**Hand-over: visit to a bank-mowing start-up**

The customer mows flood banks and road embankments under contract. Crews now do the steep parts on foot with hand-held cutters, and people slip. They want a tracked autonomous slope mower with an 800 mm cut. The first ten must be working before next spring; after that we expect about 50 a year.

What they need:

- Mow up, down and across 35° banks, and stand there safely with the power off. At least 3 km/h on the level.
- Cutting height from 40 to 130 mm, set remotely. The cutter must be able to ride up at least 30 mm over a hump.
- Four hours between stops. There is no mains on site; crews already carry petrol.
- Blade tips no faster than 96.5 m/s, the usual limit for rotary mowers.
- A stop from a handset at 100 m and by hand at the machine, to performance level d.
- Power circuits below 60 V DC, as the crews aren't electricians. Electronics protected to IP54.
- A 2.5 kN push on the middle of its front without damage.
- It travels in a trailer bay 1.6 m long, 1.5 m wide and 1.0 m high, and may weigh 420 kg.

They supply the navigation kit, and we must mount it:

- two 152 mm satellite antennas with 5/8-11 threads, at least 700 mm apart
- a flat terminal, 298 x 259 x 38 mm, facing the sky
- a radio, 120 x 80 x 34 mm
- a stereo camera, 100 x 34 x 23 mm, looking ahead

Price aim: 30,000 euros without the kit.

We have milling and turning, sheet and tube work, welding and a paint line, plus the usual subcontractors for moulding, forging, casting, gears, rubber, springs, plating and electronics.

## Design

## What a 35° bank asks

I estimate 335 kg without fuel and size the drives for 380 kg, which covers fuel, mud and growth. With rolling resistance taken as a tenth of the load on the ground, climbing 35° needs 380 x 9.81 x (0.574 + 0.082) = 2.44 kN.

Across the bank, tracks 1,112 mm apart tip only if the centre of mass lies above 556 / tan 35° = 794 mm. The cabinet's roof is at 720 mm and only the light kit stands on it, so tipping sideways isn't the limit. Facing up or down, 1,020 mm of track bears, and a centre of mass at its middle tips only above 510 / tan 35° = 728 mm; how far off the middle it lies is to be weighed. Unless it lies far off, grip is the limit: the grass must give a friction of 0.7.

## Where the cutter goes, and what feeds it

| Choice | Taken | Rejected, and why |
|---|---|---|
| Cutter's place | Between the tracks | Ahead of them: an 800 mm deck plus 1,400 mm of track overfills the 1.6 m bay |
| Energy | Petrol engine, generator, small 48 V battery | Battery only: 4 h at 5 kW is 20 kWh, about 500 kg in lead; lithium fits the mass but takes about 6,000 euros of the price |
| Engine's place | On the deck, blade on its crankshaft | On the frame: the blade belt would have to follow 90 mm of height change |
| Deck lift | Two actuators, linked cranks | Four upright actuators: twice as many to buy and keep in step |
| Chassis | Welded tube | Cast or pressed: tooling for 50 a year, and no time before spring |

The side walls of the 860 mm deck have 20 mm to the track frames on each side, and 10 mm to the heads of their axle bolts. The price is an uncut strip of about 276 mm outside the blade's path on each side, so passes must overlap.

## Track drives

The cords run 133.7 mm from the sprocket's axis, so each sprocket needs 2.44 kN x 0.1337 / 2 = 163 N m. A 4.8 N m servo motor through a 40:1 planetary reducer gives 175 N m after losses, and 350 N m at peak. The reducer is rated at 260 N m and 520 N m peak, and its tapered roller bearings carry the sprocket directly.

At 3,000 rpm the sprocket turns at 75 rpm. Fourteen teeth of 60 mm pitch make 0.84 m a turn, or 3.8 km/h.

At peak, the key on the 35 mm shaft carries 350 / 0.0175 = 20 kN. Over 3 x 40 mm that is 167 MPa, fair for an S355 hub.

Standing on the bank takes 143 N m a side. The spring brake's 12 N m becomes 480 N m at the sprocket, with no power.

A 10 mm S355 side plate carries each track's axes. If one track holds the whole side load, 2.14 kN at 320 mm below the rail bends the plate with 684 N m. Its two necks, 282 mm wide together, then see 146 MPa.

## A blade that may hit stones

A 400 mm radius at 2,250 rpm gives 94 m/s; 2,400 rpm would give 101 m/s and break the limit. Two hardened blades swing on a flat carrier and fold back when they hit something. Each pulls about 0.36 kg x 0.317 m x (235.6 rad/s)² = 6.3 kN on its bush. An electromagnetic clutch-brake stops them without the engine.

In front, a slit rubber skirt hangs below the steel wall, and a second slit flap hangs ahead of it from the bumper's arms. Behind, a shield and a rubber flap reach to 10 mm from the ground at every cutting height, as the front flap does.

## Lifting 90 kg, and letting it float

Deck, engine and generator weigh about 90 kg. They hang on four bell cranks with a 200 mm lower and a 135 mm upper arm. Near mid-travel each actuator pushes 883 N x 200 / 135 / 2 = 0.65 kN of its 3 kN. Its screw is self-locking.

Slots in the hangers let the deck rise 40 mm on its skids. Two 25 mm rods in 120 mm acetal bushes take the side loads, which the hangers can't. A coil spring on each rod carries 42 to 231 N of the weight.

An actuator's full 3 kN acts 154 mm above the rail. In the 40 x 40 x 3 post that is 462 N m / 4.76 cm³ = 97 MPa.

## Pieces and processes at 50 a year

| Family | Material | Process, and what it asks of the shape |
|---|---|---|
| Frame, posts, bumper | S235 tube | Sawn and drilled; welded tubes stop bolts from crushing the walls; the bumper is bent |
| Track plates, cranks, deck | S235, S355 | Laser cut, bent or rolled; pin holes are reamed |
| Cabinet and guards | DC01, 2 and 3 mm | Laser and brake; bends have an inside radius of one thickness |
| Wheels, 500 a year | A356 | Sand cast with one core, then turned |
| Axles and pins; spacers | C45; 11SMnPb30 | Turned, zinc plated |
| Tank | Stainless 304 | Laser, brake, TIG weld |
| Blades | 450 HB wear steel | Laser cut, ground |
| Skirt, flaps | EPDM | Cut from belting |
| Guide bushes | Acetal | Turned |

The price aim settles the wheels. A die-casting tool at an assumed 25,000 euros would add 50 euros to each of the first year's 500, so road wheels and idlers share one sand casting.

Engine, generator, clutch, tracks, gearmotors, actuators, batteries and controllers are bought. That also protects the spring date.

## Power, leads and the stop

Four 12 V, 20 Ah lead batteries keep the system at 48 V, and a chopper limits braking to about 57 V. The cabinet behind the tank holds the electronics, with a filter fan low in its door and an outlet high.

Split glands let leads through with their plugs on. Motor leads leave through the floor. Leads and the fuel hose to the deck hang in loops for the lift's 120 mm.

The stop receiver has two outputs. One holds the contactor, blade clutch and lift; the other holds the ignition relay. Each also holds one torque-off input of the drive controller. A stop therefore needs no computer.

## Building and servicing it

The weldments are coated first. The frame is lowered over the finished deck and pinned to it; tank, cabinet, track units, bumper and front flap follow, and the blades go on last. Two jack screws tension each track over 50 mm. Batteries come out through the rear door, and the generator's belt is reached through a hatch under the deck.

## Against the customer's list

The model still lacks every change that I call for below before release.

- **800 mm cut, 96.5 m/s:** met at the governed speed, 94 m/s. The limit lies at 2,304 rpm, so the governor's overshoot is to be tested.
- **35° bank:** parking torque met, 480 against 143 N m. The drives' 175 against 163 N m is too close on an assumed rolling resistance: a long climb must prove it, or the motors must be stronger. Grip, fore-and-aft balance and the engine's lubrication at that angle are to be tested, and the engine's maker must allow 35° in every direction, or the engine must change.
- **3 km/h:** met on the level, 3.8.
- **Cutting height:** met, 31 to 151 mm.
- **30 mm ride-up:** missed. The slots leave 40 mm over the whole 40 to 130 mm range; above that it shrinks, to 22 mm at the highest cut. But a hump under one skid's toe lifts the deck 530 mm from the midpoint between the guide rods, and their 120 mm bushes then jam from a friction of 120 / (2 x 530) = 0.11, where dry acetal has about 0.2. A narrow mound between the skids meets the deck's front wall first. Before release the guides and hangers must let the deck tilt, and rollers ahead of that wall, for which the front flap must make room, and a free-turning dish under the blade carrier must carry it over such a mound. One skid raised 40 mm, 829 mm from the other, then swings the walls 235 x 40 / 829 = 11 mm towards the axle bolts, 235 mm below the guides, so those need sunk heads; whether the engine's shaft and the clutch bear the dish's push, up to the deck's 883 N, is to be checked, and then the ride-up tested.
- **Four hours:** to be tested. The tank holds about 9 litres, so 2.25 l/h; at 0.4 l/kWh that allows a mean of 5.6 kW, not the engine's full 7 kW.
- **Stop:** the receiver is rated PL d, and both the handset and the button on the cabinet's door act through it. The whole chain's level has still to be worked out; the chain and the 100 m reach are to be tested.
- **Below 60 V:** not shown yet. Braking lifts the nominal 48 V to about 57 V, where the chopper starts, and charging comes near that. The highest charging voltage has to be fixed, and the peak in hard braking is to be tested.
- **IP54:** to be tested on the cabinet. The motors' and the engine's encoders, the actuators, the throttle servo and the generator's regulator sit outside it, so they are bought to IP54 or better.
- **2.5 kN push:** met by the tubes; the contact strip still to be added must be chosen to bear it too. Between arms 424 mm apart the bumper tube sees 265 N m / 4.76 cm³ = 56 MPa. Behind them the frame's front bar sees at most 1.25 kN x 218 mm / 4.7 cm³ = 58 MPa at its bolt holes.
- **Trailer bay:** met, 1,461 long, 1,353 wide and 877 mm high. That leaves 139 mm of length, and the bumper's contact strip is to come off for travel.
- **420 kg:** expected to be met at 335 kg plus fuel; to be weighed.
- **Kit:** met, antennas 800 mm apart.
- **30,000 euros:** not costed; a priced parts list, with the changes named here, must settle it before release. Lead batteries, shared wheels and sheet and tube work without press tools serve it.
- **Ten before spring:** not shown; delivery times, changes and tests have still to be scheduled.

Trade-offs, accepted except where I name a change:

- With its face 13 mm behind the tracks' noses, the bumper would guard only against posts between them; a wall, or a person's leg, would meet the tracks first. So it leads both tracks over their full width, by 51 mm, or 26 mm with the idlers fully forward, less 7 mm at their outer edges, where it bends back. Before release it must also carry a removable contact strip wired into the stop, without which the mower may only creep by handset, its blade off. The strip's depth and the speed it allows downhill have to be worked out from the stopping distance; at 35° a grip of 0.7 only holds the mower, so the grip test must show what is left for braking.
- At the highest cut the skirt's hem is 125 mm above the ground. The front flap closes that gap to 10 mm at every cutting height. It curves round the deck's front and ends inside both tracks, 56 mm behind the line where they meet the ground and 21 mm from each. Swept back under the hem, it ends about 30 mm short of the blades' path. Thrown stones still need a test there, and so does the cut, as the flap may press the grass down first.
- A long, steep climb can ask for more than the generator's 3 kW, and the mower must then slow down or draw on its batteries.
- The braking resistor takes 1.8 kW for two minutes but only 1.2 kW lastingly, so long descents must be slower.
- The lift springs' fatigue margin is small, an estimated 1.2, and needs a life test.

design.py (build123d, millimetres) builds the pieces and their assembly, and ends with product, the parts list, where each made piece names the folder of its shop programs. Its other words: bodies: what moves as one, the first standing still; joins: how the copies of a body hold; joints: a tree, each at 0 in the pose drawn; stops: copies that meet at the end of a range; loops: pins that close a linkage; couples: gears, screws, belts and cables; rolls: how it runs on the floor; springs: their two ends; cables: drawn only; order: each copy with the way it comes from, and how far; show: about six seconds of the product at work; along: threaded on before the wire is fixed; yearly: how many are made in a year; spec: the ratings, loads, sizes and flows of such a product; drives: what moves each axis; unit: two parts of one bought reducer or screw. Part 1 of 4:

FILE: design.py
"""Tracked autonomous slope mower: 800 mm deck, petrol engine, electric track drives. It drives toward -y."""

from functools import cache
from math import acos, atan2, cos, degrees, hypot, pi, radians, sin, sqrt, tan

from build123d import *


SIDES = (-1, 1)  # left and right, seen from the front
CLEAR = {3: 3.4, 4: 4.5, 5: 5.5, 6: 6.6, 8: 9, 10: 11, 12: 13.5}  # clearance holes, ISO 273
PITCH = {3: 0.5, 4: 0.7, 5: 0.8, 6: 1, 8: 1.25, 10: 1.5, 12: 1.75}
CORE = {4: 3.3, 5: 4.2, 6: 5, 8: 6.8, 10: 8.5, 12: 10.2}  # tap drills
SKIN, SHEET, WEB, ARM, PLATE = 2, 3, 5, 6, 8  # sheet and plate thicknesses
EDGE = 0.3  # brushed onto the cut edges of sheet pieces that are too long for the tumbler; with edge=0 a piece is as the laser leaves it
VENT = 5  # drain hole of a closed tube
RIVET_HOLE, RIVET_HEAD, RIVET_THREAD = 7, (10, 2), (4, 15)  # closed-end rivet nut M5: its head, and its thread from the head's face
SEAL = {4: (4.5, 7, 1), 8: (8.7, 14, 1), 10: (10.7, 18, 1.5), 16: (16.7, 24, 1.5)}  # bonded seals: bore, outside, thickness

# Main frame; tubes are (width, height, wall, corner radius)
FRAME_TUBE = (40, 60, 3, 5)
FRAME_TOP, RAIL_X, FRONT_Y, REAR_Y, CORNER = 380, 430, -475, 620, 100
FRAME_Z = FRAME_TOP - FRAME_TUBE[1] / 2
FRAME_LOW = FRAME_TOP - FRAME_TUBE[1]
RAIL_IN, RAIL_OUT = RAIL_X - FRAME_TUBE[0] / 2, RAIL_X + FRAME_TUBE[0] / 2
FRONT_FACE = FRONT_Y - FRAME_TUBE[0] / 2
MITRE = 22.5
CROSS_Y = (470, 600)
LEG_BOLT_Y = (-345, -302, 515, 555)
CRUSH_TUBE = {12: (20, 3), 8: (14, 2.5)}  # welded through the frame at its bolts: diameter, wall
CRUSH_HOLE = {d: size[0] + 0.2 for d, size in CRUSH_TUBE.items()}
POST_TUBE, POST_Y, POST_TOP = (40, 40, 3, 5), 320, 560
GUARD_TUBE, GUARD_X, GUARD_Y, GUARD_TOP = (40, 25, 3, 4), 413, -308, 530
SHIELD_HALF, SHIELD_TOP, SHIELD_LOW, SHIELD_LIP, SHIELD_CHEEK, SHIELD_SCREWS = 400, 374, 84, 30, 20, (-360, -120, 120, 360)  # it ends below the drives
FLAP_HALF, FLAP_TOP, FLAP_LOW, FLAP_STEP, FLAP_SCREWS = 440, 116, 10, 125, 7  # the rubber flap under it
RESISTOR, RESISTOR_SLOT = (690, 56, 40), 4  # the braking resistor, behind the rear cross tube; the slots in its feet let it grow when hot
RESISTOR_SPACER = (5.3, 16, 15)  # an air gap keeps its heat out of the tube, the cabinet's floor and the door's gasket: bore, outside, length
HOOD_TOP, HOOD_LONG, HOOD_DEEP, HOOD_STEP, HOOD_SCREWS = 125, 155, 80, 36, (22, 60)

# Bumper
BUMPER_TUBE, BUMPER_Y, BUMPER_Z = (40, 40, 3, 5), -755, 370  # it leads the tracks, even with the idlers fully forward
BUMPER_HALF, BUMPER_R, BUMPER_SWEEP, BUMPER_END = 600, 140, 20, 20
BUMPER_ARM_TUBE, BUMPER_ARM_X, BUMPER_ARM_Z = (40, 30, 3, 5), 212, 365
BUMPER_FOOT, BUMPER_BOLT = (116, 60), 41
BUMPER_ARM_LONG = FRONT_FACE - ARM - BUMPER_Y - BUMPER_TUBE[0] / 2

# Front flap: it hangs from a bar under the bumper's arms, round the deck's front, and ends inside both tracks
FRONT_FLAP_R, FRONT_FLAP_SWEEP, FRONT_FLAP_BAR, FRONT_FLAP_SLIT, FRONT_FLAP_STEP = 635, 87, 40, 240, 9
FLAP_BLOCK = 30  # keeps the bar below the bumper's bolts
FRONT_FLAP_TOP = BUMPER_ARM_Z - BUMPER_ARM_TUBE[1] / 2 - FLAP_BLOCK
FRONT_FLAP_ANGLES = [(k - 4.5) * FRONT_FLAP_STEP for k in range(10)]

# Tracks: 180 x 60 x 50 links
TRACK_X, TRACK_W, TRACK_PITCH, TRACK_LINKS = 556, 180, 60, 50
CARCASS, TREAD, GROOVE = 14, 16, 28
BAR_R, HORN_IN, HORN_OUT, HORN_HIGH = 13, 11, 29, 26  # drive bars and guide horns
WHEEL_R, WHEEL_HALF, RIM_IN, WHEEL_HUB, DISH_D, DISH, WHEEL_BORE = 70, 65, 37, 32, 112, 10, 40
WHEEL_Z = WHEEL_R + CARCASS + TREAD
WHEEL_Y = [-500 + 250 * k for k in range(4)]
IDLER = (-623, 225)
TEETH, SPROCKET_T, SPROCKET_Y = 14, 15, 520
SPROCKET_R = TEETH * TRACK_PITCH / (2 * pi) - CARCASS / 2
SPROCKET_Z = SPROCKET_R + CARCASS + TREAD
BEARING = (20, 47, 14)  # 6204-2RS
SEAT_OUT = WHEEL_HALF - DISH
SEAT_IN = SEAT_OUT - BEARING[2]
SIDE_T = 10  # side plate
FORK = TRACK_X - RAIL_OUT - SIDE_T  # from the track's middle to the ends of a road wheel's spacers
IDLER_FORK = 76  # and of the idler's outer spacer
SHIM = (13, 30, 1)  # each fork is this much wider than its wheel, and a shim then fills the gap: bore, outside, thickness
FORK_OUT, IDLER_OUT = FORK + SHIM[2], IDLER_FORK + SHIM[2]
WHEEL_FLOAT = 0.2  # between each outer ring and its shoulder, so that the axle's bolts can't load the balls
BEAM_LOW, BEAM_TOP, BEAM_PAST, BEAM_FLANGE = 60, 170, 40, 31
BEAM_Y = (WHEEL_Y[0] + WHEEL_Y[-1]) / 2
TIE_TUBE, TIES, IDLER_TIE = (40, 40, 3, 5), ((-375, 115), (125, 115)), (-470, 220)
TENSION, NOSE, NOSE_TIP = 25, 30, 18  # the plates' tips stay behind the idler's rim when it is set back
BLOCK, SLIDER_LONG, LUG_LONG, LUG_BACK, JACK_LONG = (30, 20), 30, 16, 45, 80  # track tensioner

# Track drive, measured outward from the side plate's inner face
REDUCER_PILOT, REDUCER_PCD, REDUCER_LONG, MOTOR_PCD = 100, 150, 150, 130
DRIVE_SHAFT, DRIVE_KEY, DRIVE_RATIO = 35, (10, 8, 50), 40  # key DIN 6885
HUB_LONG, HUB_D, HUB_COLLAR = 58, 62, 72
HUB_START = TRACK_X - HUB_LONG / 2 - RAIL_OUT
END_WASHER = 50

# Deck
DECK_TOP, DECK_HALF, DECK_DEEP, DECK_REAR = 205, 430, 80, 385
DECK_R, DECK_ARC_Y = 600, 25
DECK_RELIEF = 1  # the front arc and the rear bend stay so far from the side bends' ends
DECK_GAP = 0.3  # below their bends the side and rear walls reach so near each other, and both rear corners are welded down their height
WALL_DEEP, WALL_SWEEP = 72, 92
DECK_CORNER_Y = DECK_ARC_Y - (DECK_R - SHEET) * cos(radians(WALL_SWEEP / 2))  # the side walls meet the front wall's ends, and both corners are welded down their height
SKIRT_T, SKIRT_DEEP, SKIRT_SWEEP, STRIP_DEEP, FLAPS, SLIT, SLIT_DEEP = 6, 90, 91, 26, 7, 3, 58
SKIRT_BOLTS, SKIRT_STEP = 20, 4.5
SKIRT_ANGLES = [(k - (SKIRT_BOLTS - 1) / 2) * SKIRT_STEP for k in range(SKIRT_BOLTS)]
SLIT_ANGLES = [(k / FLAPS - 0.5) * SKIRT_SWEEP for k in range(1, FLAPS)]
ENGINE_Y, GENERATOR_Y = -40, 228
BED_T, BED_HIGH, BED_HALF, BED_FRONT, BED_REAR = 4, 35, 150, -185, 325
BED_TOP = DECK_TOP + BED_HIGH
DECK_BEAM_HALF, FOOT_PAD = 418, (128, 160)  # the tube along the bed's front, and the plate under each guide rod and front lug
SKID_W, SKID_HALF, SKID_TOE, SKID_Y, SKID_PROUD = 25, 325, (45, 30), -8, 4
DECK_RISE, DECK_STOP_X, DECK_STOP_Y, DECK_STOP = 32, 419, (-140, 275), (60, 30)  # risen so far, the deck meets the rails with four stops: their foot and top
PEG, PEG_PROUD = (12, 28), 4  # the clutch's two torque pegs
BELT_JACK_X, BELT_JACK_BACK, GENERATOR_EAR_W = 80, 44, 30  # two jack screws tension the belt
ENGINE_FEET = [(x, y) for x in (-90, 90) for y in (-90, 90)]  # 254 mm bolt circle
GROMMET, GROMMET_X, GROMMET_Y, GROMMET_Z = (6, 10, 13, 1.5), -84, -10, -20  # the clutch lead's way through bed and deck: bore, hole, outside, lip
ENGINE_PILOT, GENERATOR_EAR, GENERATOR_SLIDE, ACCESS, DECK_EYE = 70, 82, 30, 28, 150
HATCH, HATCH_Y, HATCH_RIM, HATCH_SCREW = (192, 160), 215, 24, 12  # under the generator, for its belt and bolts

# Blade drive, measured from the engine's mounting face
CRANK_D, CRANK_KEY, CRANK_SHOULDER, CRANK_END = 25.4, 6.35, -11, -88  # SAE 1 inch shaft, 7/16-20 end
PULLEY_D, PULLEY_W, SMALL_PULLEY_D = 144, 22, 86
BELT = (12.7, 10, 19)  # XPA: width, height, half angle; it carries 5.5 kW at the generator's 3900 rpm
BELT_Z = CRANK_SHOULDER - PULLEY_W / 2
CLUTCH_PCD, CLUTCH_GAP, CLUTCH_FACE, CLUTCH_PILOT, CLUTCH_NOSE = 180, 3, -86, 50, 6
CARRIER_W, CARRIER_PCD, SWING_R, CUT_R = 64, 100, 250, 400
BLADE_NECK, BLADE_W, BLADE_EDGE, BLADE_LAND, BLADE_BEVEL = 52, 72, 90, 0.5, 30
BLADE_EYE, BLADE_PLAY = 20, 0.3

# Deck lift
PIVOT_Y, UPPER_ARM, LOWER_ARM, LEAN, DROOP = (-230, 150), 135, 200, 13, 5
CRANK_GAP, BRIDGE, BRIDGE_AT = 52, (25, 8), 80
CRANK_X = RAIL_X - (CRANK_GAP + ARM) / 2
LEVER_X = RAIL_X + (CRANK_GAP + ARM) / 2
TOP = (-UPPER_ARM * sin(radians(LEAN)), UPPER_ARM * cos(radians(LEAN)))
TIP = (LOWER_ARM * cos(radians(DROOP)), -LOWER_ARM * sin(radians(DROOP)))
HANGER, LUG_Y, SIDE_PLAY = 100, 177, 0.5
FLOAT, SLOT_W = 40, 12.3  # each hanger's upper eye is a slot, in which the deck rides up over a hump
LUG_Z = FRAME_Z + TIP[1] - sqrt(HANGER**2 - (TIP[0] - LUG_Y) ** 2)
HANGER_X = CRANK_X - ARM - SIDE_PLAY
PIN_HOLE, PIN_D, LEAD_IN, EYE_R, BOSS_R = 12, 11.94, 0.5, 16, 24
SLEEVE_D, BUSH = 22, (12, 16, 12, 22, 2)  # flanged bush: bore, outside, length, flange, its thickness
SLEEVE_LONG = CRANK_GAP - 2 * BUSH[4] - SIDE_PLAY
PIVOT_GRIP, PIVOT_HEAD, PIVOT_THREAD = CRANK_GAP + 2 * ARM + 0.4, (19, 4), 15
LINK_TUBE, LINK_PAST, LINK_LUG, LUG_HIGH, LUG_GAP = (30, 30, 2, 3), 20, 130, 38, 17
LINK_Y, LINK_Z = PIVOT_Y[0] + TOP[0], FRAME_Z + TOP[1]
LINK_LONG = PIVOT_Y[1] - PIVOT_Y[0]
ACTUATOR_Z = LINK_Z + LINK_TUBE[1] / 2 + LUG_HIGH
ROD_EYE_Y, CASE_EYE_Y = LINK_Y + LINK_LUG, POST_Y - POST_TUBE[1] / 2 - LUG_HIGH
HANGER_GRIP, CLEVIS_GRIP = 2 * ARM + 2 * SIDE_PLAY, LUG_GAP + 2 * ARM + SIDE_PLAY
CLIP = (9, 18.5, 1.1)  # DIN 6799
LIFT_RANGE = [-110, 10]  # cutting height 30 to 150
RAM_IN = 80.2  # at the lowest cut the rams have run in so far, and are at the end of their stroke
GUIDE_X, GUIDE_Y, GUIDE_D, GUIDE_TUBE, GUIDE_BORE, GUIDE_LONG, GUIDE_FLANGE, GUIDE_BOLT = 358, -47, 25, 42, 34, 120, 4, 22
FOOT_D, FOOT_PCD, BRACKET_T = 76, 54, 15
SPRING_D, SPRING_WIRE, SPRING_COILS, SPRING_FITTED, SPRING_FREE, CAP_HIGH = 35, 3, 16, 188, 225, 13  # shot-peened; 42 to 231 N over the lift
SPRING_Z = FRAME_TOP + BRACKET_T + GUIDE_FLANGE
GUIDE_TOP = SPRING_Z + SPRING_FITTED

# Fuel tank
TANK_HALF, TANK_FRONT, TANK_BACK, TANK_LOW, TANK_TOP = 382, 349, 442, 388, 525
TANK_Y = (TANK_FRONT + TANK_BACK) / 2
TANK_RIM, TANK_BOLT = 3, 26
NECK_X, NECK_D, NECK_BORE, NECK_HIGH, SENDER_X = -5, 45, 37, 22, 230
# Two baffles make a sump round the tap. On a side slope the upper end drains into it, and a valve keeps it from draining into the lower end
TAP_X, BAFFLE_X, BAFFLE_TOP, BAFFLE_SILL, VALVE, VALVE_Z = 0, 80, 503, 393, (14, 9, 18, 24), 400  # the valve's body, bore, collar and length
TANK_BOSS, TANK_BOSS_HIGH, TANK_PORT = 30, 10, 16

# Cabinet
CAB_HALF, CAB_FRONT, CAB_TOP, CAB_LIP = 444, 450, 720, 14
CAB_IN, CAB_WALL, CAB_FLOOR = CAB_HALF - SKIN, CAB_FRONT + SKIN, FRAME_TOP + SHEET
CAB_Z = (CAB_FLOOR + CAB_TOP - SKIN) / 2
CAB_TALL = CAB_TOP - SKIN - CAB_FLOOR
CAB_BOLTS = [(s * 395, y) for s in SIDES for y in CROSS_Y]
DOOR_RIM, GASKET_GAP = 27, RIVET_HEAD[1]  # the door shuts on its nuts' heads
DOOR_SCREWS = [(k * (CAB_IN - 14) / 3, s * (CAB_TALL / 2 - 14)) for s in SIDES for k in (-1, 1, 3)] + [(CAB_IN - 14, 0)]
DOOR_FLANGE, HINGE_AT, HINGE_Z = 18, (438, 631), 110  # it hangs on two lift-off hinges
HINGE_D, HINGE_LONG, HINGE_PIN, HINGE_LEAF = 12, 30, (6, 20), 26  # of each half
STOP_AT, ISOLATOR_AT, CHARGER_AT, PANEL_HOLE = (150, 90), (-300, 90), (-230, 10), 22.3  # 22 mm panel fittings
PUCK_AT, PUCK_STUD = (-150, 90), 12  # stop antenna
FAN_AT, OUTLET_AT, FILTER, FILTER_CUT, FILTER_SCREW, FAN_DEEP, OUTLET_DEEP = (-90, -70), (290, 66), (120, 14), 92, 53, 47, 12  # air comes in low and leaves high
WALL_GLANDS = [(-382, 655), (-312, 660), (-385, 596), (-317, 596), (-242, 620), (370, 657), (376, 598), (330, 620), (296, 585)]
GLAND_D, GLAND_HOLE, GLAND_IN, GLAND_OUT = 25, 25.3, 10, 22  # split M25 x 1.5 glands, whose holes let the leads' plugs through
ENTRY_AT, ENTRY, ENTRY_CUT, ENTRY_SCREW, ENTRY_STEP, ENTRY_GRIP = (-250, 558), (204, 40, 10), (160, 28), (93, 12), 19, 7  # split cable entry under the floor
ENTRY_LEADS = {"generator plus": 8, "generator minus": 8, "resistor": 11, "left motor": 12, "left brake": 7, "right brake": 7, "right motor": 12, "camera": 6}  # diameters
BATTERY, BATTERY_PLAY, FENCE = (181, 77, 167), 0.4, 8
PAD_GAP, BATTERY_PAD = 2, (60, 140)  # foam takes up the batteries' scatter in size
BATTERY_STEP, BATTERY_Y = BATTERY[0] + PAD_GAP, CAB_WALL + PAD_GAP + BATTERY[1] / 2
BANK_HALF, BANK_DEEP = 2 * BATTERY_STEP - PAD_GAP / 2 + BATTERY_PLAY, PAD_GAP + BATTERY[1] + BATTERY_PLAY
POLE, POLE_BOLT = (74, -20, 14, 8, 20), 12  # a battery's upright M5 terminal: place, width, thickness, height; its bolt is driven from the door
FUSE = (22, 22, 2)  # the blocks on the bank's plus and minus: side, distance, thickness of the foot
CLAMP_X, CLAMP_HALF, CLAMP_LEGS, CLAMP_SCREW, CLAMP_POST, CLAMP_PAD = 382, 394, (20, 28), 16, (16, 165), 14  # an angle over the batteries' edge
CLAMP_Y, CLAMP_Z = BATTERY_Y + BATTERY[1] / 2 + PAD_GAP, CAB_FLOOR + BATTERY[2] + PAD_GAP
# Units on the walls: (middle along the wall, height of the middle, width, height, depth, sockets)
DRIVE_CONTROLLER, COMPUTER = (-110, 660, 200, 100, 52, 9), (68, 660, 130, 100, 48, 8)
CONVERTER, STOP_RADIO = (568, 505, 64, 210, 54, 6), (555, 660, 80, 70, 30, 7)
CONTACTOR, LIFT_CONTROLLER, GNSS = (575, 465, 80, 110, 54, 6), (550, 590, 100, 70, 34, 5), (555, 667, 90, 70, 30, 3)
BOARD, BOARD_AT, BOARD_INSET, STANDOFF = (140, 90, 1.6), (220, 645), 5, 12
BOARD_HOLES = [(a * (BOARD[0] / 2 - BOARD_INSET), b * (BOARD[1] / 2 - BOARD_INSET)) for a in SIDES for b in SIDES]
PLUG_HIGH = 12
BOARD_PLUGS = {"supply": (-52, -34), "stop receiver": (-28, -34), "stop A": (6, -34), "contactor": (30, -34), "clutch": (52, -34),
               "computer": (-48, 34), "fuel": (-24, 34), "stop B": (-6, 34), "engine": (32, 34)}  # no two are of one kind

# On the roof and the front bar
MAST_X, MAST_Y, MAST_D, MAST_HIGH = 400, 512, 22, 80
MAST_THREAD, MAST_PITCH, MAST_STUD = 15.875, 2.309, 16  # 5/8-11 UNC
ANTENNA_R, MAST_PAD, STUD_LONG = 76, 70, 15  # with the pad under a post and the roof's studs
RADIO, RADIO_Y, RADIO_Z, STALK_W, STALK_T, STALK_BOLT, RADIO_SCREW = (120, 34, 80), 505, 837, 25, 4, 40, 20
STALK_HIGH = RADIO_Z + RADIO_SCREW + 12 - CAB_TOP
TERMINAL, TERMINAL_AT, TERMINAL_TILT = (259, 298, 16, 38), (200, 545, 752), 12
SADDLE_W, SADDLE_HALF, SADDLE_FOOT, SADDLE_BOLT, TERMINAL_SCREW = 110, 48, 26, 38, 30
GANTRY_HALF, GANTRY_TOP, GANTRY_W, GANTRY_FOOT = 63, 519, 36, 32
CAMERA, CAMERA_Z, CAMERA_SCREWS, PANEL_LOW = (100, 23, 34), 495, 75, 438
PANEL_Y = FRONT_Y - GANTRY_W / 2 + CAMERA[1]


def at(x, y, z, way=(0, 0, 1), across=None):
    """A place whose own z points along way, and whose own x along across."""
    across = across or ((0, 1, 0) if abs(way[0]) > 0.9 else (1, 0, 0))
    return Location(Plane((x, y, z), x_dir=across, z_dir=way))


def upright(x, y=0, z=0, turn=0):
    """The place of a plate that stands fore and aft: its own x is y, and its own y is z."""
    return at(x, y, z, (1, 0, 0)) * Rot(0, 0, turn)


def ring(pcd, count, start=0):
    return [(pcd / 2 * cos(radians(start + 360 * k / count)), pcd / 2 * sin(radians(start + 360 * k / count))) for k in range(count)]


def outline(corners):
    """A face from corners (x, y) or (x, y, radius)."""
    runs = []
    for before, corner, after in zip([corners[-1], *corners], corners, [*corners[1:], corners[0]]):
        p, r = Vector(*corner[:2]), corner[2] if len(corner) > 2 else 0
        a, b = (Vector(*before[:2]) - p).normalized(), (Vector(*after[:2]) - p).normalized()
        half = acos(max(-1, min(1, a.dot(b)))) / 2
        runs.append((p + a * r / tan(half), p + (a + b).normalized() * (r / sin(half) - r), p + b * r / tan(half)) if r else (p, None, p))
    edges = []
    for (start, middle, end), following in zip(runs, runs[1:] + runs[:1]):
        if middle is not None:
            edges.append(Edge.make_three_point_arc(start, middle, end))
        if (following[0] - end).length > 1e-6:
            edges.append(Edge.make_line(end, following[0]))
    face = Face(Wire(edges))
    return face if face.normal_at().Z > 0 else -face


def folded(line, t):
    """The section of a sheet that lies left of line, bent with an inner radius of one thickness."""
    points = [Vector(*p) for p in line]
    ways = [(b - a).normalized() for a, b in zip(points, points[1:])]
    near, far = [], []
    for p, a, b in zip(points, [ways[0], *ways], [*ways, ways[-1]]):
        turn = a.cross(b).Z
        q = p + Vector(-a.Y - b.Y, a.X + b.X) * (t / (1 + a.dot(b)))
        radii = (0, 0) if abs(turn) < 1e-6 else (2 * t, t) if turn > 0 else (t, 2 * t)
        near.append((p.X, p.Y, radii[0]))
        far.append((q.X, q.Y, radii[1]))
    return outline(near + far[::-1])


def wrap(wheels):
    """The taut loop round circles (x, y, radius), listed counterclockwise; it starts where it meets the first."""
    normals = [atan2(b[1] - a[1], b[0] - a[0]) - acos((a[2] - b[2]) / hypot(b[0] - a[0], b[1] - a[1])) for a, b in zip(wheels, wheels[1:] + wheels[:1])]
    on = lambda wheel, angle: (wheel[0] + wheel[2] * cos(angle), wheel[1] + wheel[2] * sin(angle))
    edges = []
    for k, wheel in enumerate(wheels):
        start, sweep = normals[k - 1], (normals[k] - normals[k - 1]) % (2 * pi)
        edges.append(Edge.make_three_point_arc(on(wheel, start), on(wheel, start + sweep / 2), on(wheel, start + sweep)))
        edges.append(Edge.make_line(on(wheel, normals[k]), on(wheels[(k + 1) % len(wheels)], normals[k])))
    return edges


def hull(wheels):
    return Face(Wire(wrap(wheels)))


def half_section(profile):
    """The half section (radius, z) of a round piece."""
    return Plane.XZ * outline(profile)


def tapped_section(d, z, way, deep, core=None):
    """Half section of a blind tapped hole, from its point to its mouth at z; way is the sign of z into the piece."""
    r = (core or CORE[d]) / 2
    drilled = deep + round(3 * PITCH[d])
    return [(0, z + way * (drilled + r * tan(radians(20)))), (r, z + way * drilled), (r, z + way * deep), (d / 2, z + way * deep), (d / 2, z)]


def hollow(size):
    """The section of a rectangular tube, across x."""
    w, h, wall, r = size
    with BuildSketch(Plane.YZ) as section:
        RectangleRounded(w, h, r)
        RectangleRounded(w - 2 * wall, h - 2 * wall, r - wall, mode=Mode.SUBTRACT)
    return section.sketch


def mitre(x, angle, way):
    """What a saw cut through x takes away on the side way."""
    slant = 50 * tan(radians(angle))
    return Pos(0, 0, -50) * outline([(x - slant, -50), (x + slant, 50), (x + way * 60, 50), (x + way * 60, -50)])


def bores(spots, d, plane=Plane.XY):
    """Circles of diameter d at spots on plane."""
    with BuildSketch(plane) as circles:
        with Locations(*spots):
            Circle(d / 2)
    return circles.sketch


def rims(sheet, t):
    """The edges along the outline and the openings, other than round holes, of a sheet piece of thickness t, on both of its faces."""
    sides = {}
    for face in sheet.faces():
        for edge in face.edges():
            sides.setdefault(edge, []).append(face)
    square = lambda edge, a, b: abs(a.normal_at(edge @ 0.5).dot(b.normal_at(edge @ 0.5))) < 0.01
    broad = lambda face: 2 * face.area > t * face.outer_wire().length
    return ShapeList(e for e, faces in sides.items() if not e.is_closed and square(e, faces[0], faces[-1]) and (e.length > t + 0.01 or any(map(broad, faces))))


def wall_holes(unit, count):
    """Where a wall unit is screwed on, from its middle."""
    a, b = unit[2] / 2 - 12, unit[3] / 2 - 12
    return [(-a, b), (a, -b), (-a, -b), (a, b)][:count]


# ---------------------------------------------------------------- Main frame and bumper

RAIL_HOLES = [*(GUIDE_Y + s * GUIDE_BOLT for s in SIDES), *(TANK_Y + s * TANK_BOLT for s in SIDES)]
BUMPER_HOLES = [s * BUMPER_ARM_X + k * BUMPER_BOLT for s in SIDES for k in SIDES]
GANTRY_HOLES = [s * (GANTRY_HALF + GANTRY_FOOT - 13) for s in SIDES]
RAIL_START, CORNER_LONG = FRONT_Y + CORNER, CORNER * sqrt(2)
GUARD_HIGH = GUARD_TOP - 2 * SKIN - FRAME_TOP
FLAP_Z, FLAP_HOLES = FLAP_TOP - STRIP_DEEP / 2, [((k - (FLAP_SCREWS - 1) / 2) * FLAP_STEP, 0) for k in range(FLAP_SCREWS)]


@cache
def make_side_rail():
    with BuildPart() as rail:
        extrude(Pos(RAIL_START - 20) * hollow(FRAME_TUBE), REAR_Y - RAIL_START + 20, dir=(1, 0, 0))
        extrude(mitre(RAIL_START, MITRE, -1), 100, mode=Mode.SUBTRACT)
        extrude(bores([(y, 0) for y in LEG_BOLT_Y], CRUSH_HOLE[12], Plane.XZ), 30, both=True, mode=Mode.SUBTRACT)
        extrude(bores([(y, 0) for y in PIVOT_Y], SLEEVE_D, Plane.XZ), 30, both=True, mode=Mode.SUBTRACT)
        extrude(bores([(y, 0) for y in RAIL_HOLES], CRUSH_HOLE[8]), 40, both=True, mode=Mode.SUBTRACT)
    return rail.part


@cache
def make_corner_tube():
    with BuildPart() as tube:
        extrude(hollow(FRAME_TUBE), CORNER_LONG / 2 + 20, both=True)
        for s in SIDES:
            extrude(mitre(s * CORNER_LONG / 2, -s * MITRE, s), 100, mode=Mode.SUBTRACT)
    return tube.part


@cache
def make_front_bar():
    with BuildPart() as bar:
        extrude(hollow(FRAME_TUBE), RAIL_X - CORNER + 20, both=True)
        for s in SIDES:
            extrude(mitre(s * (RAIL_X - CORNER), -s * MITRE, s), 100, mode=Mode.SUBTRACT)
        extrude(bores([(x, 0) for x in BUMPER_HOLES], CRUSH_HOLE[12], Plane.XZ), 30, both=True, mode=Mode.SUBTRACT)
        extrude(bores([(x, 0) for x in GANTRY_HOLES], CRUSH_HOLE[8]), 40, both=True, mode=Mode.SUBTRACT)
    return bar.part


@cache
def make_cross_tube():
    with BuildPart() as tube:
        extrude(hollow(FRAME_TUBE), RAIL_IN, both=True)
        extrude(bores([(x, 0) for x, y in CAB_BOLTS if y == CROSS_Y[0]], CRUSH_HOLE[8]), 40, both=True, mode=Mode.SUBTRACT)
        extrude(bores([(x, 0) for x in SHIELD_SCREWS], RIVET_HOLE, Plane.XZ), 30, mode=Mode.SUBTRACT)
    return tube.part


@cache
def make_motor_shield(edge=EDGE):
    """With the flap under it, it shuts the rear off at every cutting height, and keeps what the blades throw off the drives."""
    top, low, cheek = (z - FRAME_Z for z in (SHIELD_TOP, SHIELD_LOW + SKIN, FLAP_TOP + ARM))
    with BuildPart() as shield:
        extrude(Plane.YZ * folded([(SHIELD_LIP, low), (0, low), (0, top)], SKIN), SHIELD_HALF - 3 * SKIN, both=True)
        plan = folded([(SHIELD_HALF, -SHIELD_CHEEK), (SHIELD_HALF, 0), (-SHIELD_HALF, 0), (-SHIELD_HALF, -SHIELD_CHEEK)], SKIN)
        extrude(Pos(0, 0, cheek) * plan, top - cheek)
        extrude(bores([(x, 0) for x in SHIELD_SCREWS], CLEAR[6], Plane.XZ), SKIN, mode=Mode.SUBTRACT)
        extrude(bores([(x, FLAP_Z - FRAME_Z) for x, _ in FLAP_HOLES], CLINCH[0], Plane.XZ), SKIN, mode=Mode.SUBTRACT)
        if edge:
            chamfer(rims(shield, SKIN), edge)
    return shield.part


@cache
def make_rear_flap():
    top, low = FLAP_TOP - FLAP_Z, FLAP_LOW - FLAP_Z
    with BuildPart() as flap:
        with BuildSketch():
            with Locations((0, (top + low) / 2)):
                Rectangle(2 * FLAP_HALF, top - low)
            with Locations(*FLAP_HOLES):
                Circle(CLEAR[6] / 2, mode=Mode.SUBTRACT)
            with Locations((0, low)):
                with GridLocations(FLAP_STEP, 0, FLAP_SCREWS - 1, 1):
                    Rectangle(SLIT, 2 * SLIT_DEEP, mode=Mode.SUBTRACT)
        extrude(amount=SKIRT_T)
    return flap.part


@cache
def make_flap_strip(edge=EDGE):
    with BuildPart() as strip:
        with BuildSketch():
            RectangleRounded((FLAP_SCREWS - 1) * FLAP_STEP + STRIP_DEEP, STRIP_DEEP, 3)
            with Locations(*FLAP_HOLES):
                Circle(CLEAR[6] / 2, mode=Mode.SUBTRACT)
        extrude(amount=SHEET)
        if edge:
            chamfer(rims(strip, SHEET), edge)
    return strip.part


def crush_tube(bolt, length):
    d, wall = CRUSH_TUBE[bolt]
    with BuildPart() as tube:
        extrude(bores([(0, 0)], d), length)
        Hole(d / 2 - wall)
    return tube.part


@cache
def make_crush_tube_m12():
    return crush_tube(12, FRAME_TUBE[0])


@cache
def make_crush_tube_m8():
    return crush_tube(8, FRAME_TUBE[1])


def vented_tube(size, length):
    with BuildPart() as tube:
        extrude(hollow(size), length, dir=(1, 0, 0))
        extrude(bores([(length / 2, 0)], VENT), -size[1], mode=Mode.SUBTRACT)
    return tube.part


@cache
def make_actuator_post():
    return vented_tube(POST_TUBE, POST_TOP - FRAME_TOP)


@cache
def make_guard_post():
    with BuildPart() as post:
        extrude(hollow(GUARD_TUBE), GUARD_HIGH, dir=(1, 0, 0))
        extrude(bores([(GUARD_TOP - FRAME_TOP - z, 0) for z in HOOD_SCREWS], RIVET_HOLE, Plane.XZ), 30, dir=(0, 1, 0), mode=Mode.SUBTRACT)
    return post.part


@cache
def make_right_hood():
    """Pinch guard over the front crank."""
    w, d = GUARD_TUBE[:2]
    with BuildPart() as hood:
        extrude(Plane.XZ * folded([(w + SKIN, 0), (0, 0), (0, -HOOD_DEEP)], SKIN), HOOD_LONG, dir=(0, 1, 0))
        notch = outline([(HOOD_TOP, 1), (HOOD_TOP, -HOOD_STEP, 4), (HOOD_LONG + 1, -HOOD_STEP), (HOOD_LONG + 1, 1)])
        extrude(Plane.YZ * notch, 60, both=True, mode=Mode.SUBTRACT)
        extrude(bores([(d / 2, -z) for z in HOOD_SCREWS], CLEAR[5], Plane.YZ), SKIN, mode=Mode.SUBTRACT)
    return hood.part


@cache
def make_left_hood():
    with BuildPart() as hood:
        add(make_right_hood())
        mirror(about=Plane.YZ, mode=Mode.REPLACE)
    return hood.part


def bumper_end(s):
    """The place of the bumper's end, with z pointing out of the tube."""
    a = radians(BUMPER_SWEEP)
    x, y = BUMPER_HALF + BUMPER_R * sin(a) + BUMPER_END * cos(a), BUMPER_R * (1 - cos(a)) + BUMPER_END * sin(a)
    return at(s * x, y, 0, (s * cos(a), sin(a), 0), (0, 0, 1))


@cache
def make_bumper():
    a = radians(BUMPER_SWEEP)
    with BuildPart() as bumper:
        with BuildLine() as path:
            Line((0, 0), (BUMPER_HALF, 0))
            bend = JernArc((BUMPER_HALF, 0), (1, 0), BUMPER_R, BUMPER_SWEEP)
            Line(bend @ 1, bend @ 1 + Vector(cos(a), sin(a)) * BUMPER_END)
        sweep(hollow(BUMPER_TUBE), path.line)
        mirror(about=Plane.YZ)
    return bumper.part


@cache
def make_bumper_arm():
    return vented_tube(BUMPER_ARM_TUBE, BUMPER_ARM_LONG)


@cache
def make_bumper_foot():
    with BuildPart() as foot:
        with BuildSketch():
            with Locations((0, 5)):
                RectangleRounded(*BUMPER_FOOT, 6)
            with Locations((-BUMPER_BOLT, 0), (BUMPER_BOLT, 0)):
                Circle(CLEAR[12] / 2, mode=Mode.SUBTRACT)
        extrude(amount=ARM)
    return foot.part


# ---------------------------------------------------------------- Track frames and wheels

NOSE_Y = IDLER[0] - TENSION - NOSE_TIP
RIM_SLOPE = 7  # draft of the rims' inner faces
SEAT_R = (BEARING[1] - 0.02) / 2  # N7, as the outer ring turns
WHEEL = [(WHEEL_BORE / 2, SEAT_IN - WHEEL_FLOAT), (SEAT_R, SEAT_IN - WHEEL_FLOAT), (SEAT_R, SEAT_OUT - 1), (BEARING[1] / 2 + 1, SEAT_OUT),
         (DISH_D / 2 - 4, SEAT_OUT), (DISH_D / 2, WHEEL_HALF), (WHEEL_R - 2, WHEEL_HALF), (WHEEL_R, WHEEL_HALF - 2), (WHEEL_R, RIM_IN), (WHEEL_HUB, RIM_IN - RIM_SLOPE, 6)]
AXLE_D, AXLE_SLIP, AXLE_TAP, AXLE_SHORT, SPACER_D = 25, 19.8, 28, 0.4, 27
HUB_STEP = (HUB_LONG - SPROCKET_T) / 2
HUB = [(DRIVE_SHAFT / 2 + 1, 0), (HUB_COLLAR / 2 - 1, 0), (HUB_COLLAR / 2, 1), (HUB_COLLAR / 2, HUB_STEP), (HUB_D / 2, HUB_STEP), (HUB_D / 2, HUB_LONG - 1),
       (HUB_D / 2 - 1, HUB_LONG), (DRIVE_SHAFT / 2, HUB_LONG), (DRIVE_SHAFT / 2, 1)]
HUB_KEYWAY = DRIVE_SHAFT / 2 + 3.3


def idler_slot():
    with BuildSketch() as slot:
        with Locations(IDLER):
            SlotCenterToCenter(2 * TENSION, CLEAR[12])
    return slot.sketch


@cache
def make_side_plate(edge=EDGE):
    low, high, top = IDLER[1] - NOSE, IDLER[1] + NOSE, FRAME_TOP - 2
    front, rear = WHEEL_Y[0] - BEAM_PAST, SPROCKET_Y + 100
    with BuildPart() as plate:
        with BuildSketch():
            add(outline([(NOSE_Y, low, 25), (front, BEAM_TOP, 30), (front, BEAM_LOW, 30), (rear, BEAM_LOW, 60), (rear, 240, 60), (LEG_BOLT_Y[3] + 35, top, 10),
                         (LEG_BOLT_Y[2] - 35, top, 10), (400, BEAM_TOP, 50), (-240, BEAM_TOP, 40), (LEG_BOLT_Y[1] + 24, FRAME_LOW, 40), (LEG_BOLT_Y[1] + 24, top, 10),
                         (RAIL_START, top, 10), (-460, high, 40), (NOSE_Y, high, 25)]))
            add(idler_slot(), mode=Mode.SUBTRACT)
            with Locations(*[(y, WHEEL_Z) for y in WHEEL_Y], *[(y, FRAME_Z) for y in LEG_BOLT_Y]):
                Circle(CLEAR[12] / 2, mode=Mode.SUBTRACT)
            with Locations((SPROCKET_Y, SPROCKET_Z)):
                Circle(REDUCER_PILOT / 2 + 0.25, mode=Mode.SUBTRACT)
                with Locations(*ring(REDUCER_PCD, 4, 45)):
                    Circle(CLEAR[10] / 2, mode=Mode.SUBTRACT)
        extrude(amount=SIDE_T / 2, both=True)
        if edge:
            chamfer(rims(plate, SIDE_T), edge)
    return plate.part


@cache
def make_outer_beam(edge=EDGE):
    half = WHEEL_Y[-1] - BEAM_Y + BEAM_PAST
    with BuildPart() as beam:
        extrude(Plane.XZ * folded([(WEB, BEAM_LOW), (WEB, BEAM_TOP), (WEB - BEAM_FLANGE, BEAM_TOP)], WEB), half, both=True)
        fillet(beam.edges().filter_by(Axis.X).group_by(Axis.Z)[0], 30)
        extrude(bores([(y - BEAM_Y, WHEEL_Z) for y in WHEEL_Y], CLEAR[12], Plane.YZ), WEB, mode=Mode.SUBTRACT)
        if edge:
            chamfer(rims(beam, WEB), edge)
    return beam.part


@cache
def make_idler_plate():
    with BuildPart() as plate:
        with BuildSketch():
            add(outline([(NOSE_Y, IDLER[1] - NOSE, 25), (WHEEL_Y[0] - BEAM_PAST, BEAM_TOP), (-370, BEAM_TOP), (-440, IDLER[1] + NOSE, 25), (NOSE_Y, IDLER[1] + NOSE, 25)]))
            add(idler_slot(), mode=Mode.SUBTRACT)
        extrude(amount=PLATE / 2, both=True)
    return plate.part


@cache
def make_beam_tie():
    return vented_tube(TIE_TUBE, FORK + FORK_OUT)


@cache
def make_idler_tie():
    return vented_tube(TIE_TUBE, FORK + IDLER_OUT)


@cache
def make_axle_slider():
    with BuildPart() as slider:
        Box(SLIDER_LONG, *BLOCK)
        Hole(CLEAR[12] / 2)
    return slider.part


@cache
def make_jack_lug():
    with BuildPart() as lug:
        Box(*BLOCK, LUG_LONG)
        Hole(10 / 2)
    return lug.part


@cache
def make_wheel():
    with BuildPart() as wheel:
        revolve(half_section(WHEEL + [(r, -z, *more) for r, z, *more in WHEEL[::-1]]), Axis.Z)
    return wheel.part


def axle_end(fork):
    """Half section of one end of an axle, from its tapped hole to its middle shoulder."""
    end, seat = fork - AXLE_SHORT, BEARING[0] / 2
    return [*tapped_section(12, end, -1, AXLE_TAP), (AXLE_SLIP / 2 - 0.8, end), (AXLE_SLIP / 2, end - 0.8), (AXLE_SLIP / 2, SEAT_OUT + 1), (seat, SEAT_OUT), (seat, SEAT_IN), (AXLE_D / 2, SEAT_IN)]


def axle(outer):
    with BuildPart() as shaft:
        revolve(half_section(axle_end(outer) + [(r, -z) for r, z in axle_end(FORK)[::-1]]), Axis.Z)
    return shaft.part


@cache
def make_wheel_axle():
    return axle(FORK)


@cache
def make_idler_axle():
    return axle(IDLER_FORK)


def sleeve(outside, bore, length, edge=0.5):
    """Half section of a plain sleeve with broken edges."""
    a, b = outside / 2, bore / 2
    return [(b + edge, 0), (a - edge, 0), (a, edge), (a, length - edge), (a - edge, length), (b + edge, length), (b, length - edge), (b, edge)]


AXLE_SPACER, IDLER_SPACER = (sleeve(SPACER_D, BEARING[0], fork - SEAT_OUT) for fork in (FORK, IDLER_FORK))


@cache
def make_axle_spacer():
    with BuildPart() as spacer:
        revolve(half_section(AXLE_SPACER), Axis.Z)
    return spacer.part


@cache
def make_idler_spacer():
    with BuildPart() as spacer:
        revolve(half_section(IDLER_SPACER), Axis.Z)
    return spacer.part


@cache
def make_sprocket():
    with BuildPart() as sprocket:
        with BuildSketch() as face:
            Circle(SPROCKET_R)
            with PolarLocations(SPROCKET_R, TEETH, -90):
                Circle(BAR_R + 0.6, mode=Mode.SUBTRACT)
            fillet([v for v in face.vertices() if abs(hypot(v.X, v.Y) - SPROCKET_R) < 0.01 and abs(v.Y) > 0.01], 5)
            Circle(HUB_D / 2 + 0.2, mode=Mode.SUBTRACT)
            with PolarLocations(72, TEETH // 2, -90):
                Circle(19, mode=Mode.SUBTRACT)
        extrude(amount=SPROCKET_T / 2, both=True)
    return sprocket.part


@cache
def make_sprocket_hub():
    with BuildPart() as hub:
        revolve(half_section(HUB), Axis.Z)
        Box(HUB_KEYWAY, DRIVE_KEY[0], HUB_LONG, align=(Align.MIN, Align.CENTER, Align.MIN), mode=Mode.SUBTRACT)
    return hub.part


@cache
def make_end_washer():
    """Holds a sprocket or the clutch on its shaft."""
    with BuildPart() as washer:
        with BuildSketch():
            Circle(END_WASHER / 2 - 1)
            Circle(12.5 / 2, mode=Mode.SUBTRACT)
        extrude(amount=ARM)
    return washer.part


# ---------------------------------------------------------------- Deck and blades

FOOT_HOLES = [(s * GUIDE_X + x, GUIDE_Y + y) for s in SIDES for x, y in ring(FOOT_PCD, 4, 45)]
CLUTCH_HOLES = [(x, ENGINE_Y + y) for x, y in ring(CLUTCH_PCD, 2, 90)]
HATCH_HOLES = [(a * (HATCH[0] / 2 + HATCH_SCREW), HATCH_Y + b * (HATCH[1] / 2 + HATCH_SCREW)) for a in SIDES for b in SIDES]
ENGINE_HOLES = [(x, ENGINE_Y + y) for x, y in ENGINE_FEET]
GENERATOR_HOLES = [(s * GENERATOR_EAR, GENERATOR_Y) for s in SIDES]
CLINCH = (8.7, 11, 4)  # self-clinching nut M6: shank, body, height
BLADE_TIP = sqrt(CUT_R**2 - (BLADE_W / 2) ** 2) // 1 - SWING_R
BLADE_SEAT = WEB + 2 * BLADE_PLAY
BLADE_BUSH = [(6.1, 0), (BLADE_EYE / 2 - 0.6, 0), (BLADE_EYE / 2 - 0.1, -0.5), (BLADE_EYE / 2 - 0.1, -BLADE_SEAT), (18, -BLADE_SEAT),
              (18, -BLADE_SEAT - 3), (17, -BLADE_SEAT - 4), (6.1, -BLADE_SEAT - 4)]
VEE_DEEP = 14
VEE_FLOOR = BELT[0] / 2 - VEE_DEEP * tan(radians(BELT[2]))
PULLEY_KEYWAY, KEYWAY_W = CRANK_D / 2 + 2.9, CRANK_KEY + 0.05


def pulley(d, bore):
    r, w = d / 2, PULLEY_W / 2
    return [(bore / 2, -w), (r, -w), (r, -BELT[0] / 2), (r - VEE_DEEP, -VEE_FLOOR), (r - VEE_DEEP, VEE_FLOOR), (r, BELT[0] / 2), (r, w - 1), (r - 1, w), (bore / 2 + 0.8, w), (bore / 2, w - 0.8)]


@cache
def make_deck_shell(edge=EDGE):
    flat, back = DECK_HALF - 2 * SHEET, DECK_REAR - 2 * SHEET
    with BuildPart() as deck:
        sides = folded([(DECK_HALF, -DECK_DEEP), (DECK_HALF, 0), (-DECK_HALF, 0), (-DECK_HALF, -DECK_DEEP)], SHEET)
        extrude(Pos(0, DECK_CORNER_Y) * (Plane.XZ * sides), back - DECK_RELIEF - DECK_CORNER_Y, dir=(0, 1, 0))
        extrude(Plane.YZ * folded([(DECK_REAR, -DECK_DEEP), (DECK_REAR, 0), (back - 10, 0)], SHEET), flat - SHEET, both=True)
        with BuildSketch(Plane.XY.offset(-DECK_DEEP)):  # the walls' ears at the rear corners
            with Locations((0, DECK_REAR - SHEET / 2)):
                Rectangle(2 * (DECK_HALF - SHEET - DECK_GAP), SHEET)
            with Locations(*[(s * (DECK_HALF - SHEET / 2), DECK_REAR - SHEET - DECK_GAP) for s in SIDES]):
                Rectangle(SHEET, 2 * SHEET, align=(Align.CENTER, Align.MAX))
        extrude(amount=DECK_DEEP - 2 * SHEET - DECK_RELIEF)
        with BuildSketch():
            with Locations((0, DECK_ARC_Y)):
                Circle(DECK_R)
            with Locations((0, DECK_CORNER_Y)):
                Rectangle(2 * (flat - DECK_RELIEF), DECK_R, align=(Align.CENTER, Align.MAX), mode=Mode.INTERSECT)
        extrude(amount=SHEET, dir=(0, 0, -1))
        with BuildSketch():
            with Locations((0, ENGINE_Y)):
                Circle(DECK_EYE / 2)
            with Locations(*ENGINE_HOLES):
                Circle(ACCESS / 2)
            with Locations((0, HATCH_Y)):
                RectangleRounded(*HATCH, 15)
            with Locations(*HATCH_HOLES):
                Circle(CLINCH[0] / 2)
            with Locations(*CLUTCH_HOLES):
                Circle(PEG[0] / 2 + 0.1)
            with Locations((GROMMET_X, GROMMET_Y)):
                Circle(GROMMET[1] / 2)
            with Locations(*FOOT_HOLES):
                Circle(CLEAR[8] / 2)
        extrude(amount=-SHEET, mode=Mode.SUBTRACT)
        if edge:
            chamfer(rims(deck, SHEET), edge)
    return deck.part


@cache
def make_deck_beam():
    """Carries the engine bed's front out to the deck's side walls."""
    return vented_tube(POST_TUBE, 2 * DECK_BEAM_HALF)


@cache
def make_foot_pad():
    with BuildPart() as pad:
        with BuildSketch():
            RectangleRounded(*FOOT_PAD, 20)
            with Locations(*ring(FOOT_PCD, 4, 45)):
                Circle(CLEAR[8] / 2, mode=Mode.SUBTRACT)
        extrude(amount=WEB)
    return pad.part


@cache
def make_skid(edge=EDGE):
    toe, rise = SKID_HALF + SKID_TOE[0], SKID_TOE[1]
    with BuildPart() as skid:
        extrude(Plane.YZ * folded([(-toe, rise), (-SKID_HALF, 0), (SKID_HALF, 0), (toe, rise)], ARM), SKID_W / 2, both=True)
        if edge:
            chamfer(rims(skid, ARM), edge)
    return skid.part


@cache
def make_torque_peg():
    with BuildPart() as peg:
        extrude(bores([(0, 0)], PEG[0]), PEG[1])
    return peg.part


@cache
def make_belt_cover():
    with BuildPart() as cover:
        with BuildSketch():
            with Locations((0, HATCH_Y)):
                RectangleRounded(HATCH[0] + 2 * HATCH_RIM, HATCH[1] + 2 * HATCH_RIM, HATCH_SCREW)
            with Locations(*HATCH_HOLES):
                Circle(CLEAR[6] / 2, mode=Mode.SUBTRACT)
        extrude(amount=SKIN)
    return cover.part


def hoop(inner, t, top, deep, sweep):
    """Half section of a rolled strip, at the angle where its sweep about the deck's front begins."""
    return Rot(0, 0, -90 - sweep / 2) * half_section([(inner, top - deep), (inner + t, top - deep), (inner + t, top), (inner, top)])


def radial(angle, r, z=-STRIP_DEEP / 2):
    """A place on the deck's front arc, with z pointing outward."""
    a = radians(angle)
    return at(r * sin(a), -r * cos(a), z, (sin(a), -cos(a), 0), (cos(a), sin(a), 0))


@cache
def make_deck_wall():
    with BuildPart() as wall:
        revolve(hoop(DECK_R - SHEET, SHEET, -SHEET, WALL_DEEP, WALL_SWEEP), Axis.Z, WALL_SWEEP)
        chamfer(rims(wall, SHEET), EDGE)
        with Locations(*[radial(a, DECK_R) for a in SKIRT_ANGLES]):
            Cylinder(CLEAR[8] / 2, 30, mode=Mode.SUBTRACT)
    return wall.part


@cache
def make_skirt():
    with BuildPart() as skirt:
        revolve(hoop(DECK_R, SKIRT_T, 0, SKIRT_DEEP, SKIRT_SWEEP), Axis.Z, SKIRT_SWEEP)
        with Locations(*[radial(a, DECK_R) for a in SKIRT_ANGLES]):
            Cylinder(CLEAR[8] / 2, 30, mode=Mode.SUBTRACT)
        with Locations(*[radial(a, DECK_R, -SKIRT_DEEP) for a in SLIT_ANGLES]):
            Box(SLIT, 2 * SLIT_DEEP, 30, mode=Mode.SUBTRACT)
    return skirt.part


@cache
def make_clamp_strip():
    with BuildPart() as strip:
        revolve(hoop(DECK_R + SKIRT_T, SHEET, 0, STRIP_DEEP, SKIRT_SWEEP), Axis.Z, SKIRT_SWEEP)
        chamfer(rims(strip, SHEET), EDGE)
        with Locations(*[radial(a, DECK_R) for a in SKIRT_ANGLES]):
            Cylinder(CLEAR[8] / 2, 30, mode=Mode.SUBTRACT)
    return strip.part


FRONT_FLAP_HOLES = [radial(a, FRONT_FLAP_R + WEB, -FRONT_FLAP_BAR / 2) for a in FRONT_FLAP_ANGLES]
FRONT_FLAP_EDGE = (STRIP_DEEP - FRONT_FLAP_BAR) / 2  # flap and strip stay below the bar's welds


@cache
def make_flap_block():
    with BuildPart() as block:
        Box(FLAP_BLOCK, FLAP_BLOCK, FLAP_BLOCK)
    return block.part


@cache
def make_front_flap_bar():
    with BuildPart() as bar:
        revolve(hoop(FRONT_FLAP_R, WEB, 0, FRONT_FLAP_BAR, FRONT_FLAP_SWEEP), Axis.Z, FRONT_FLAP_SWEEP)
        chamfer(rims(bar, WEB), EDGE)
        with Locations(*FRONT_FLAP_HOLES):
            Cylinder(CLEAR[8] / 2, 30, mode=Mode.SUBTRACT)
    return bar.part


@cache
def make_front_flap():
    low = FLAP_LOW - FRONT_FLAP_TOP
    with BuildPart() as flap:
        revolve(hoop(FRONT_FLAP_R + WEB, SKIRT_T, FRONT_FLAP_EDGE, FRONT_FLAP_EDGE - low, FRONT_FLAP_SWEEP), Axis.Z, FRONT_FLAP_SWEEP)
        with Locations(*FRONT_FLAP_HOLES):
            Cylinder(CLEAR[8] / 2, 30, mode=Mode.SUBTRACT)
        with Locations(*[radial(a + FRONT_FLAP_STEP / 2, FRONT_FLAP_R + WEB, low) for a in FRONT_FLAP_ANGLES[:-1]]):
            Box(SLIT, 2 * FRONT_FLAP_SLIT, 30, mode=Mode.SUBTRACT)
    return flap.part


@cache
def make_front_flap_strip():
    with BuildPart() as strip:
        revolve(hoop(FRONT_FLAP_R + WEB + SKIRT_T, SHEET, FRONT_FLAP_EDGE, STRIP_DEEP, FRONT_FLAP_SWEEP), Axis.Z, FRONT_FLAP_SWEEP)
        chamfer(rims(strip, SHEET), EDGE)
        with Locations(*FRONT_FLAP_HOLES):
            Cylinder(CLEAR[8] / 2, 30, mode=Mode.SUBTRACT)
    return strip.part


@cache
def make_engine_bed():
    """Carries engine and generator, and shuts in their belt."""
    front, back = BED_FRONT + 2 * BED_T, BED_REAR - 2 * BED_T
    with BuildPart() as bed:
        sides = folded([(BED_HALF, -BED_HIGH), (BED_HALF, 0), (-BED_HALF, 0), (-BED_HALF, -BED_HIGH)], BED_T)
        extrude(Pos(0, front) * (Plane.XZ * sides), back - front, dir=(0, 1, 0))
        ends = folded([(BED_REAR, -BED_HIGH), (BED_REAR, 0), (BED_FRONT, 0), (BED_FRONT, -BED_HIGH)], BED_T)
        extrude(Plane.YZ * ends, BED_HALF - 3 * BED_T, both=True)
        with BuildSketch():
            with Locations((0, ENGINE_Y)):
                Circle(ENGINE_PILOT / 2 + 0.25)
            with Locations(*ENGINE_HOLES):
                Circle(CLEAR[10] / 2)
            with Locations((0, GENERATOR_Y)):
                SlotCenterToCenter(GENERATOR_SLIDE, SMALL_PULLEY_D + 6, rotation=90)
            with Locations(*GENERATOR_HOLES):
                SlotCenterToCenter(GENERATOR_SLIDE, CLEAR[10], rotation=90)
        extrude(amount=-BED_T, mode=Mode.SUBTRACT)
        extrude(bores([(GROMMET_Y, GROMMET_Z)], GROMMET[1], Plane.YZ.offset(-BED_HALF)), BED_T, mode=Mode.SUBTRACT)
    return bed.part


def pin_hole():
    """A reamed hole through a lever's plate, with a lead-in at both faces."""
    r, half = PIN_HOLE / 2, ARM / 2
    with BuildPart(mode=Mode.PRIVATE) as hole:
        revolve(half_section([(0, -half), (r + LEAD_IN, -half), (r, LEAD_IN - half), (r, half - LEAD_IN), (r + LEAD_IN, half), (0, half)]), Axis.Z)
    return hole.part


def lug(high, base):
    """Outline of a pin's lug that stands on y = -high."""
    flank = (base / 2 - EYE_R) * 0.25
    return outline([(-base / 2, -high), (base / 2, -high), (EYE_R - flank, EYE_R, EYE_R - 3), (flank - EYE_R, EYE_R, EYE_R - 3)])


@cache
def make_deck_lug():
    with BuildPart() as part:
        extrude(lug(LUG_Z - DECK_TOP, 48), ARM / 2, both=True)
        add(pin_hole(), mode=Mode.SUBTRACT)
    return part.part

@cache
def make_deck_stop():
    """At the high cuts it ends the deck's float under the side rail, before the hangers reach the fuel tank and the guide brackets."""
    foot, top, high = DECK_STOP[0] / 2, DECK_STOP[1] / 2, FRAME_LOW - DECK_TOP - DECK_RISE
    with BuildPart() as stop:
        extrude(outline([(-foot, 0), (foot, 0), (top, high, 5), (-top, high, 5)]), ARM / 2, both=True)
    return stop.part


@cache
def make_engine_pulley():
    with BuildPart() as wheel:
        revolve(half_section(pulley(PULLEY_D, CRANK_D)), Axis.Z)
        Box(PULLEY_KEYWAY, KEYWAY_W, PULLEY_W, align=(Align.MIN, Align.CENTER, Align.CENTER), mode=Mode.SUBTRACT)
    return wheel.part


@cache
def make_blade_carrier(edge=EDGE):
    with BuildPart() as carrier:
        with BuildSketch():
            add(hull([(SWING_R, 0, CARRIER_W / 2), (0, 0, CARRIER_PCD / 2 + 18), (-SWING_R, 0, CARRIER_W / 2), (0, 0, CARRIER_PCD / 2 + 18)]))
            Circle(CLUTCH_PILOT / 2 + 0.2, mode=Mode.SUBTRACT)
            with Locations(*ring(CARRIER_PCD, 4, 45)):
                Circle(CLEAR[10] / 2, mode=Mode.SUBTRACT)
            with Locations((-SWING_R, 0), (SWING_R, 0)):
                Circle(12.5 / 2, mode=Mode.SUBTRACT)
        extrude(amount=PLATE)
        if edge:
            chamfer(rims(carrier, PLATE), edge)
    return carrier.part


def blade_outline():
    neck, edge, root = BLADE_NECK / 2, BLADE_W / 2, BLADE_TIP - BLADE_EDGE
    return outline([(-neck, -neck, neck - 2), (root - 15, -neck, 10), (root, -edge), (BLADE_TIP, -edge), (BLADE_TIP, neck, 8), (-neck, neck, neck - 2)])


@cache
def make_swing_blade():
    edge, run = BLADE_W / 2, (WEB - BLADE_LAND) / tan(radians(BLADE_BEVEL))
    with BuildPart() as blade:
        extrude(blade_outline(), WEB)
        Hole(BLADE_EYE / 2)
        extrude(Plane.YZ * outline([(-edge, BLADE_LAND), (run - edge, WEB), (-edge, WEB)]), BLADE_TIP, dir=(1, 0, 0), mode=Mode.SUBTRACT)
    return blade.part


@cache
def make_blade_bush():
    with BuildPart() as bush:
        revolve(half_section(BLADE_BUSH), Axis.Z)
    return bush.part


# ---------------------------------------------------------------- Deck lift

SLEEVE = sleeve(SLEEVE_D - 0.1, BUSH[1], SLEEVE_LONG)
PIN_HEAD, PIN_TAIL = (18, 3), 4
RELIEF, WASHER_LAND = (6.2, 2.5), 1  # under the M8 thread; the land centres the washer on the shoulder
PIVOT_TIP, PIVOT_NECK = -PIVOT_GRIP - PIVOT_THREAD, -PIVOT_GRIP - WASHER_LAND
PIVOT_PIN = [(0, PIVOT_TIP), (3, PIVOT_TIP), (4, PIVOT_TIP + 1), (4, PIVOT_NECK - RELIEF[1]), (RELIEF[0] / 2, PIVOT_NECK - RELIEF[1]), (RELIEF[0] / 2, PIVOT_NECK), (4, PIVOT_NECK),
             (4, -PIVOT_GRIP), (PIN_D / 2 - 0.3, -PIVOT_GRIP), (PIN_D / 2, 0.5 - PIVOT_GRIP), (PIN_D / 2, 0), (0, 0)]
GUIDE_SHELL = sleeve(GUIDE_TUBE, GUIDE_BORE, GUIDE_LONG, 1)
GUIDE_BUSH = [(GUIDE_D / 2 + 0.3, GUIDE_FLANGE), (GUIDE_D / 2 + 0.3, 1 - GUIDE_LONG), (GUIDE_D / 2 + 1.3, -GUIDE_LONG), (GUIDE_BORE / 2 - 0.96, -GUIDE_LONG),
              (GUIDE_BORE / 2 + 0.04, 2 - GUIDE_LONG), (GUIDE_BORE / 2 + 0.04, 0), (GUIDE_TUBE / 2 - 1, 0), (GUIDE_TUBE / 2 - 1, GUIDE_FLANGE)]
GUIDE_ROD_LONG, GUIDE_TAP = GUIDE_TOP - DECK_TOP, 24
SPRING_CAP = [(6.5, 0), (SPRING_D / 2, 0), (SPRING_D / 2, CAP_HIGH - 2), (SPRING_D / 2 - 2, CAP_HIGH), (6.5, CAP_HIGH)]


@cache
def make_bell_crank():
    with BuildPart() as crank:
        with BuildSketch() as face:
            add(hull([(0, 0, BOSS_R), (*TOP, EYE_R)]))
            add(hull([(0, 0, BOSS_R), (*TIP, EYE_R)]))
            fillet(face.vertices().sort_by_distance((BOSS_R, BOSS_R))[0], 20)
        extrude(amount=ARM / 2, both=True)
        with Locations((0, 0), TOP, TIP):
            add(pin_hole(), mode=Mode.SUBTRACT)
    return crank.part


@cache
def make_outer_lever():
    with BuildPart() as lever:
        extrude(hull([(0, 0, BOSS_R), (*TOP, EYE_R)]), ARM / 2, both=True)
        with Locations((0, 0), TOP):
            add(pin_hole(), mode=Mode.SUBTRACT)
    return lever.part


@cache
def make_crank_bridge():
    with BuildPart() as bridge:
        Box(BRIDGE[1], BRIDGE[0], CRANK_GAP)
    return bridge.part


@cache
def make_drag_link():
    with BuildPart() as link:
        extrude(Pos(-LINK_PAST) * hollow(LINK_TUBE), LINK_LONG + 2 * LINK_PAST, dir=(1, 0, 0))
        extrude(bores([(0, 0), (LINK_LONG, 0)], SLEEVE_D, Plane.XZ), 20, both=True, mode=Mode.SUBTRACT)
    return link.part
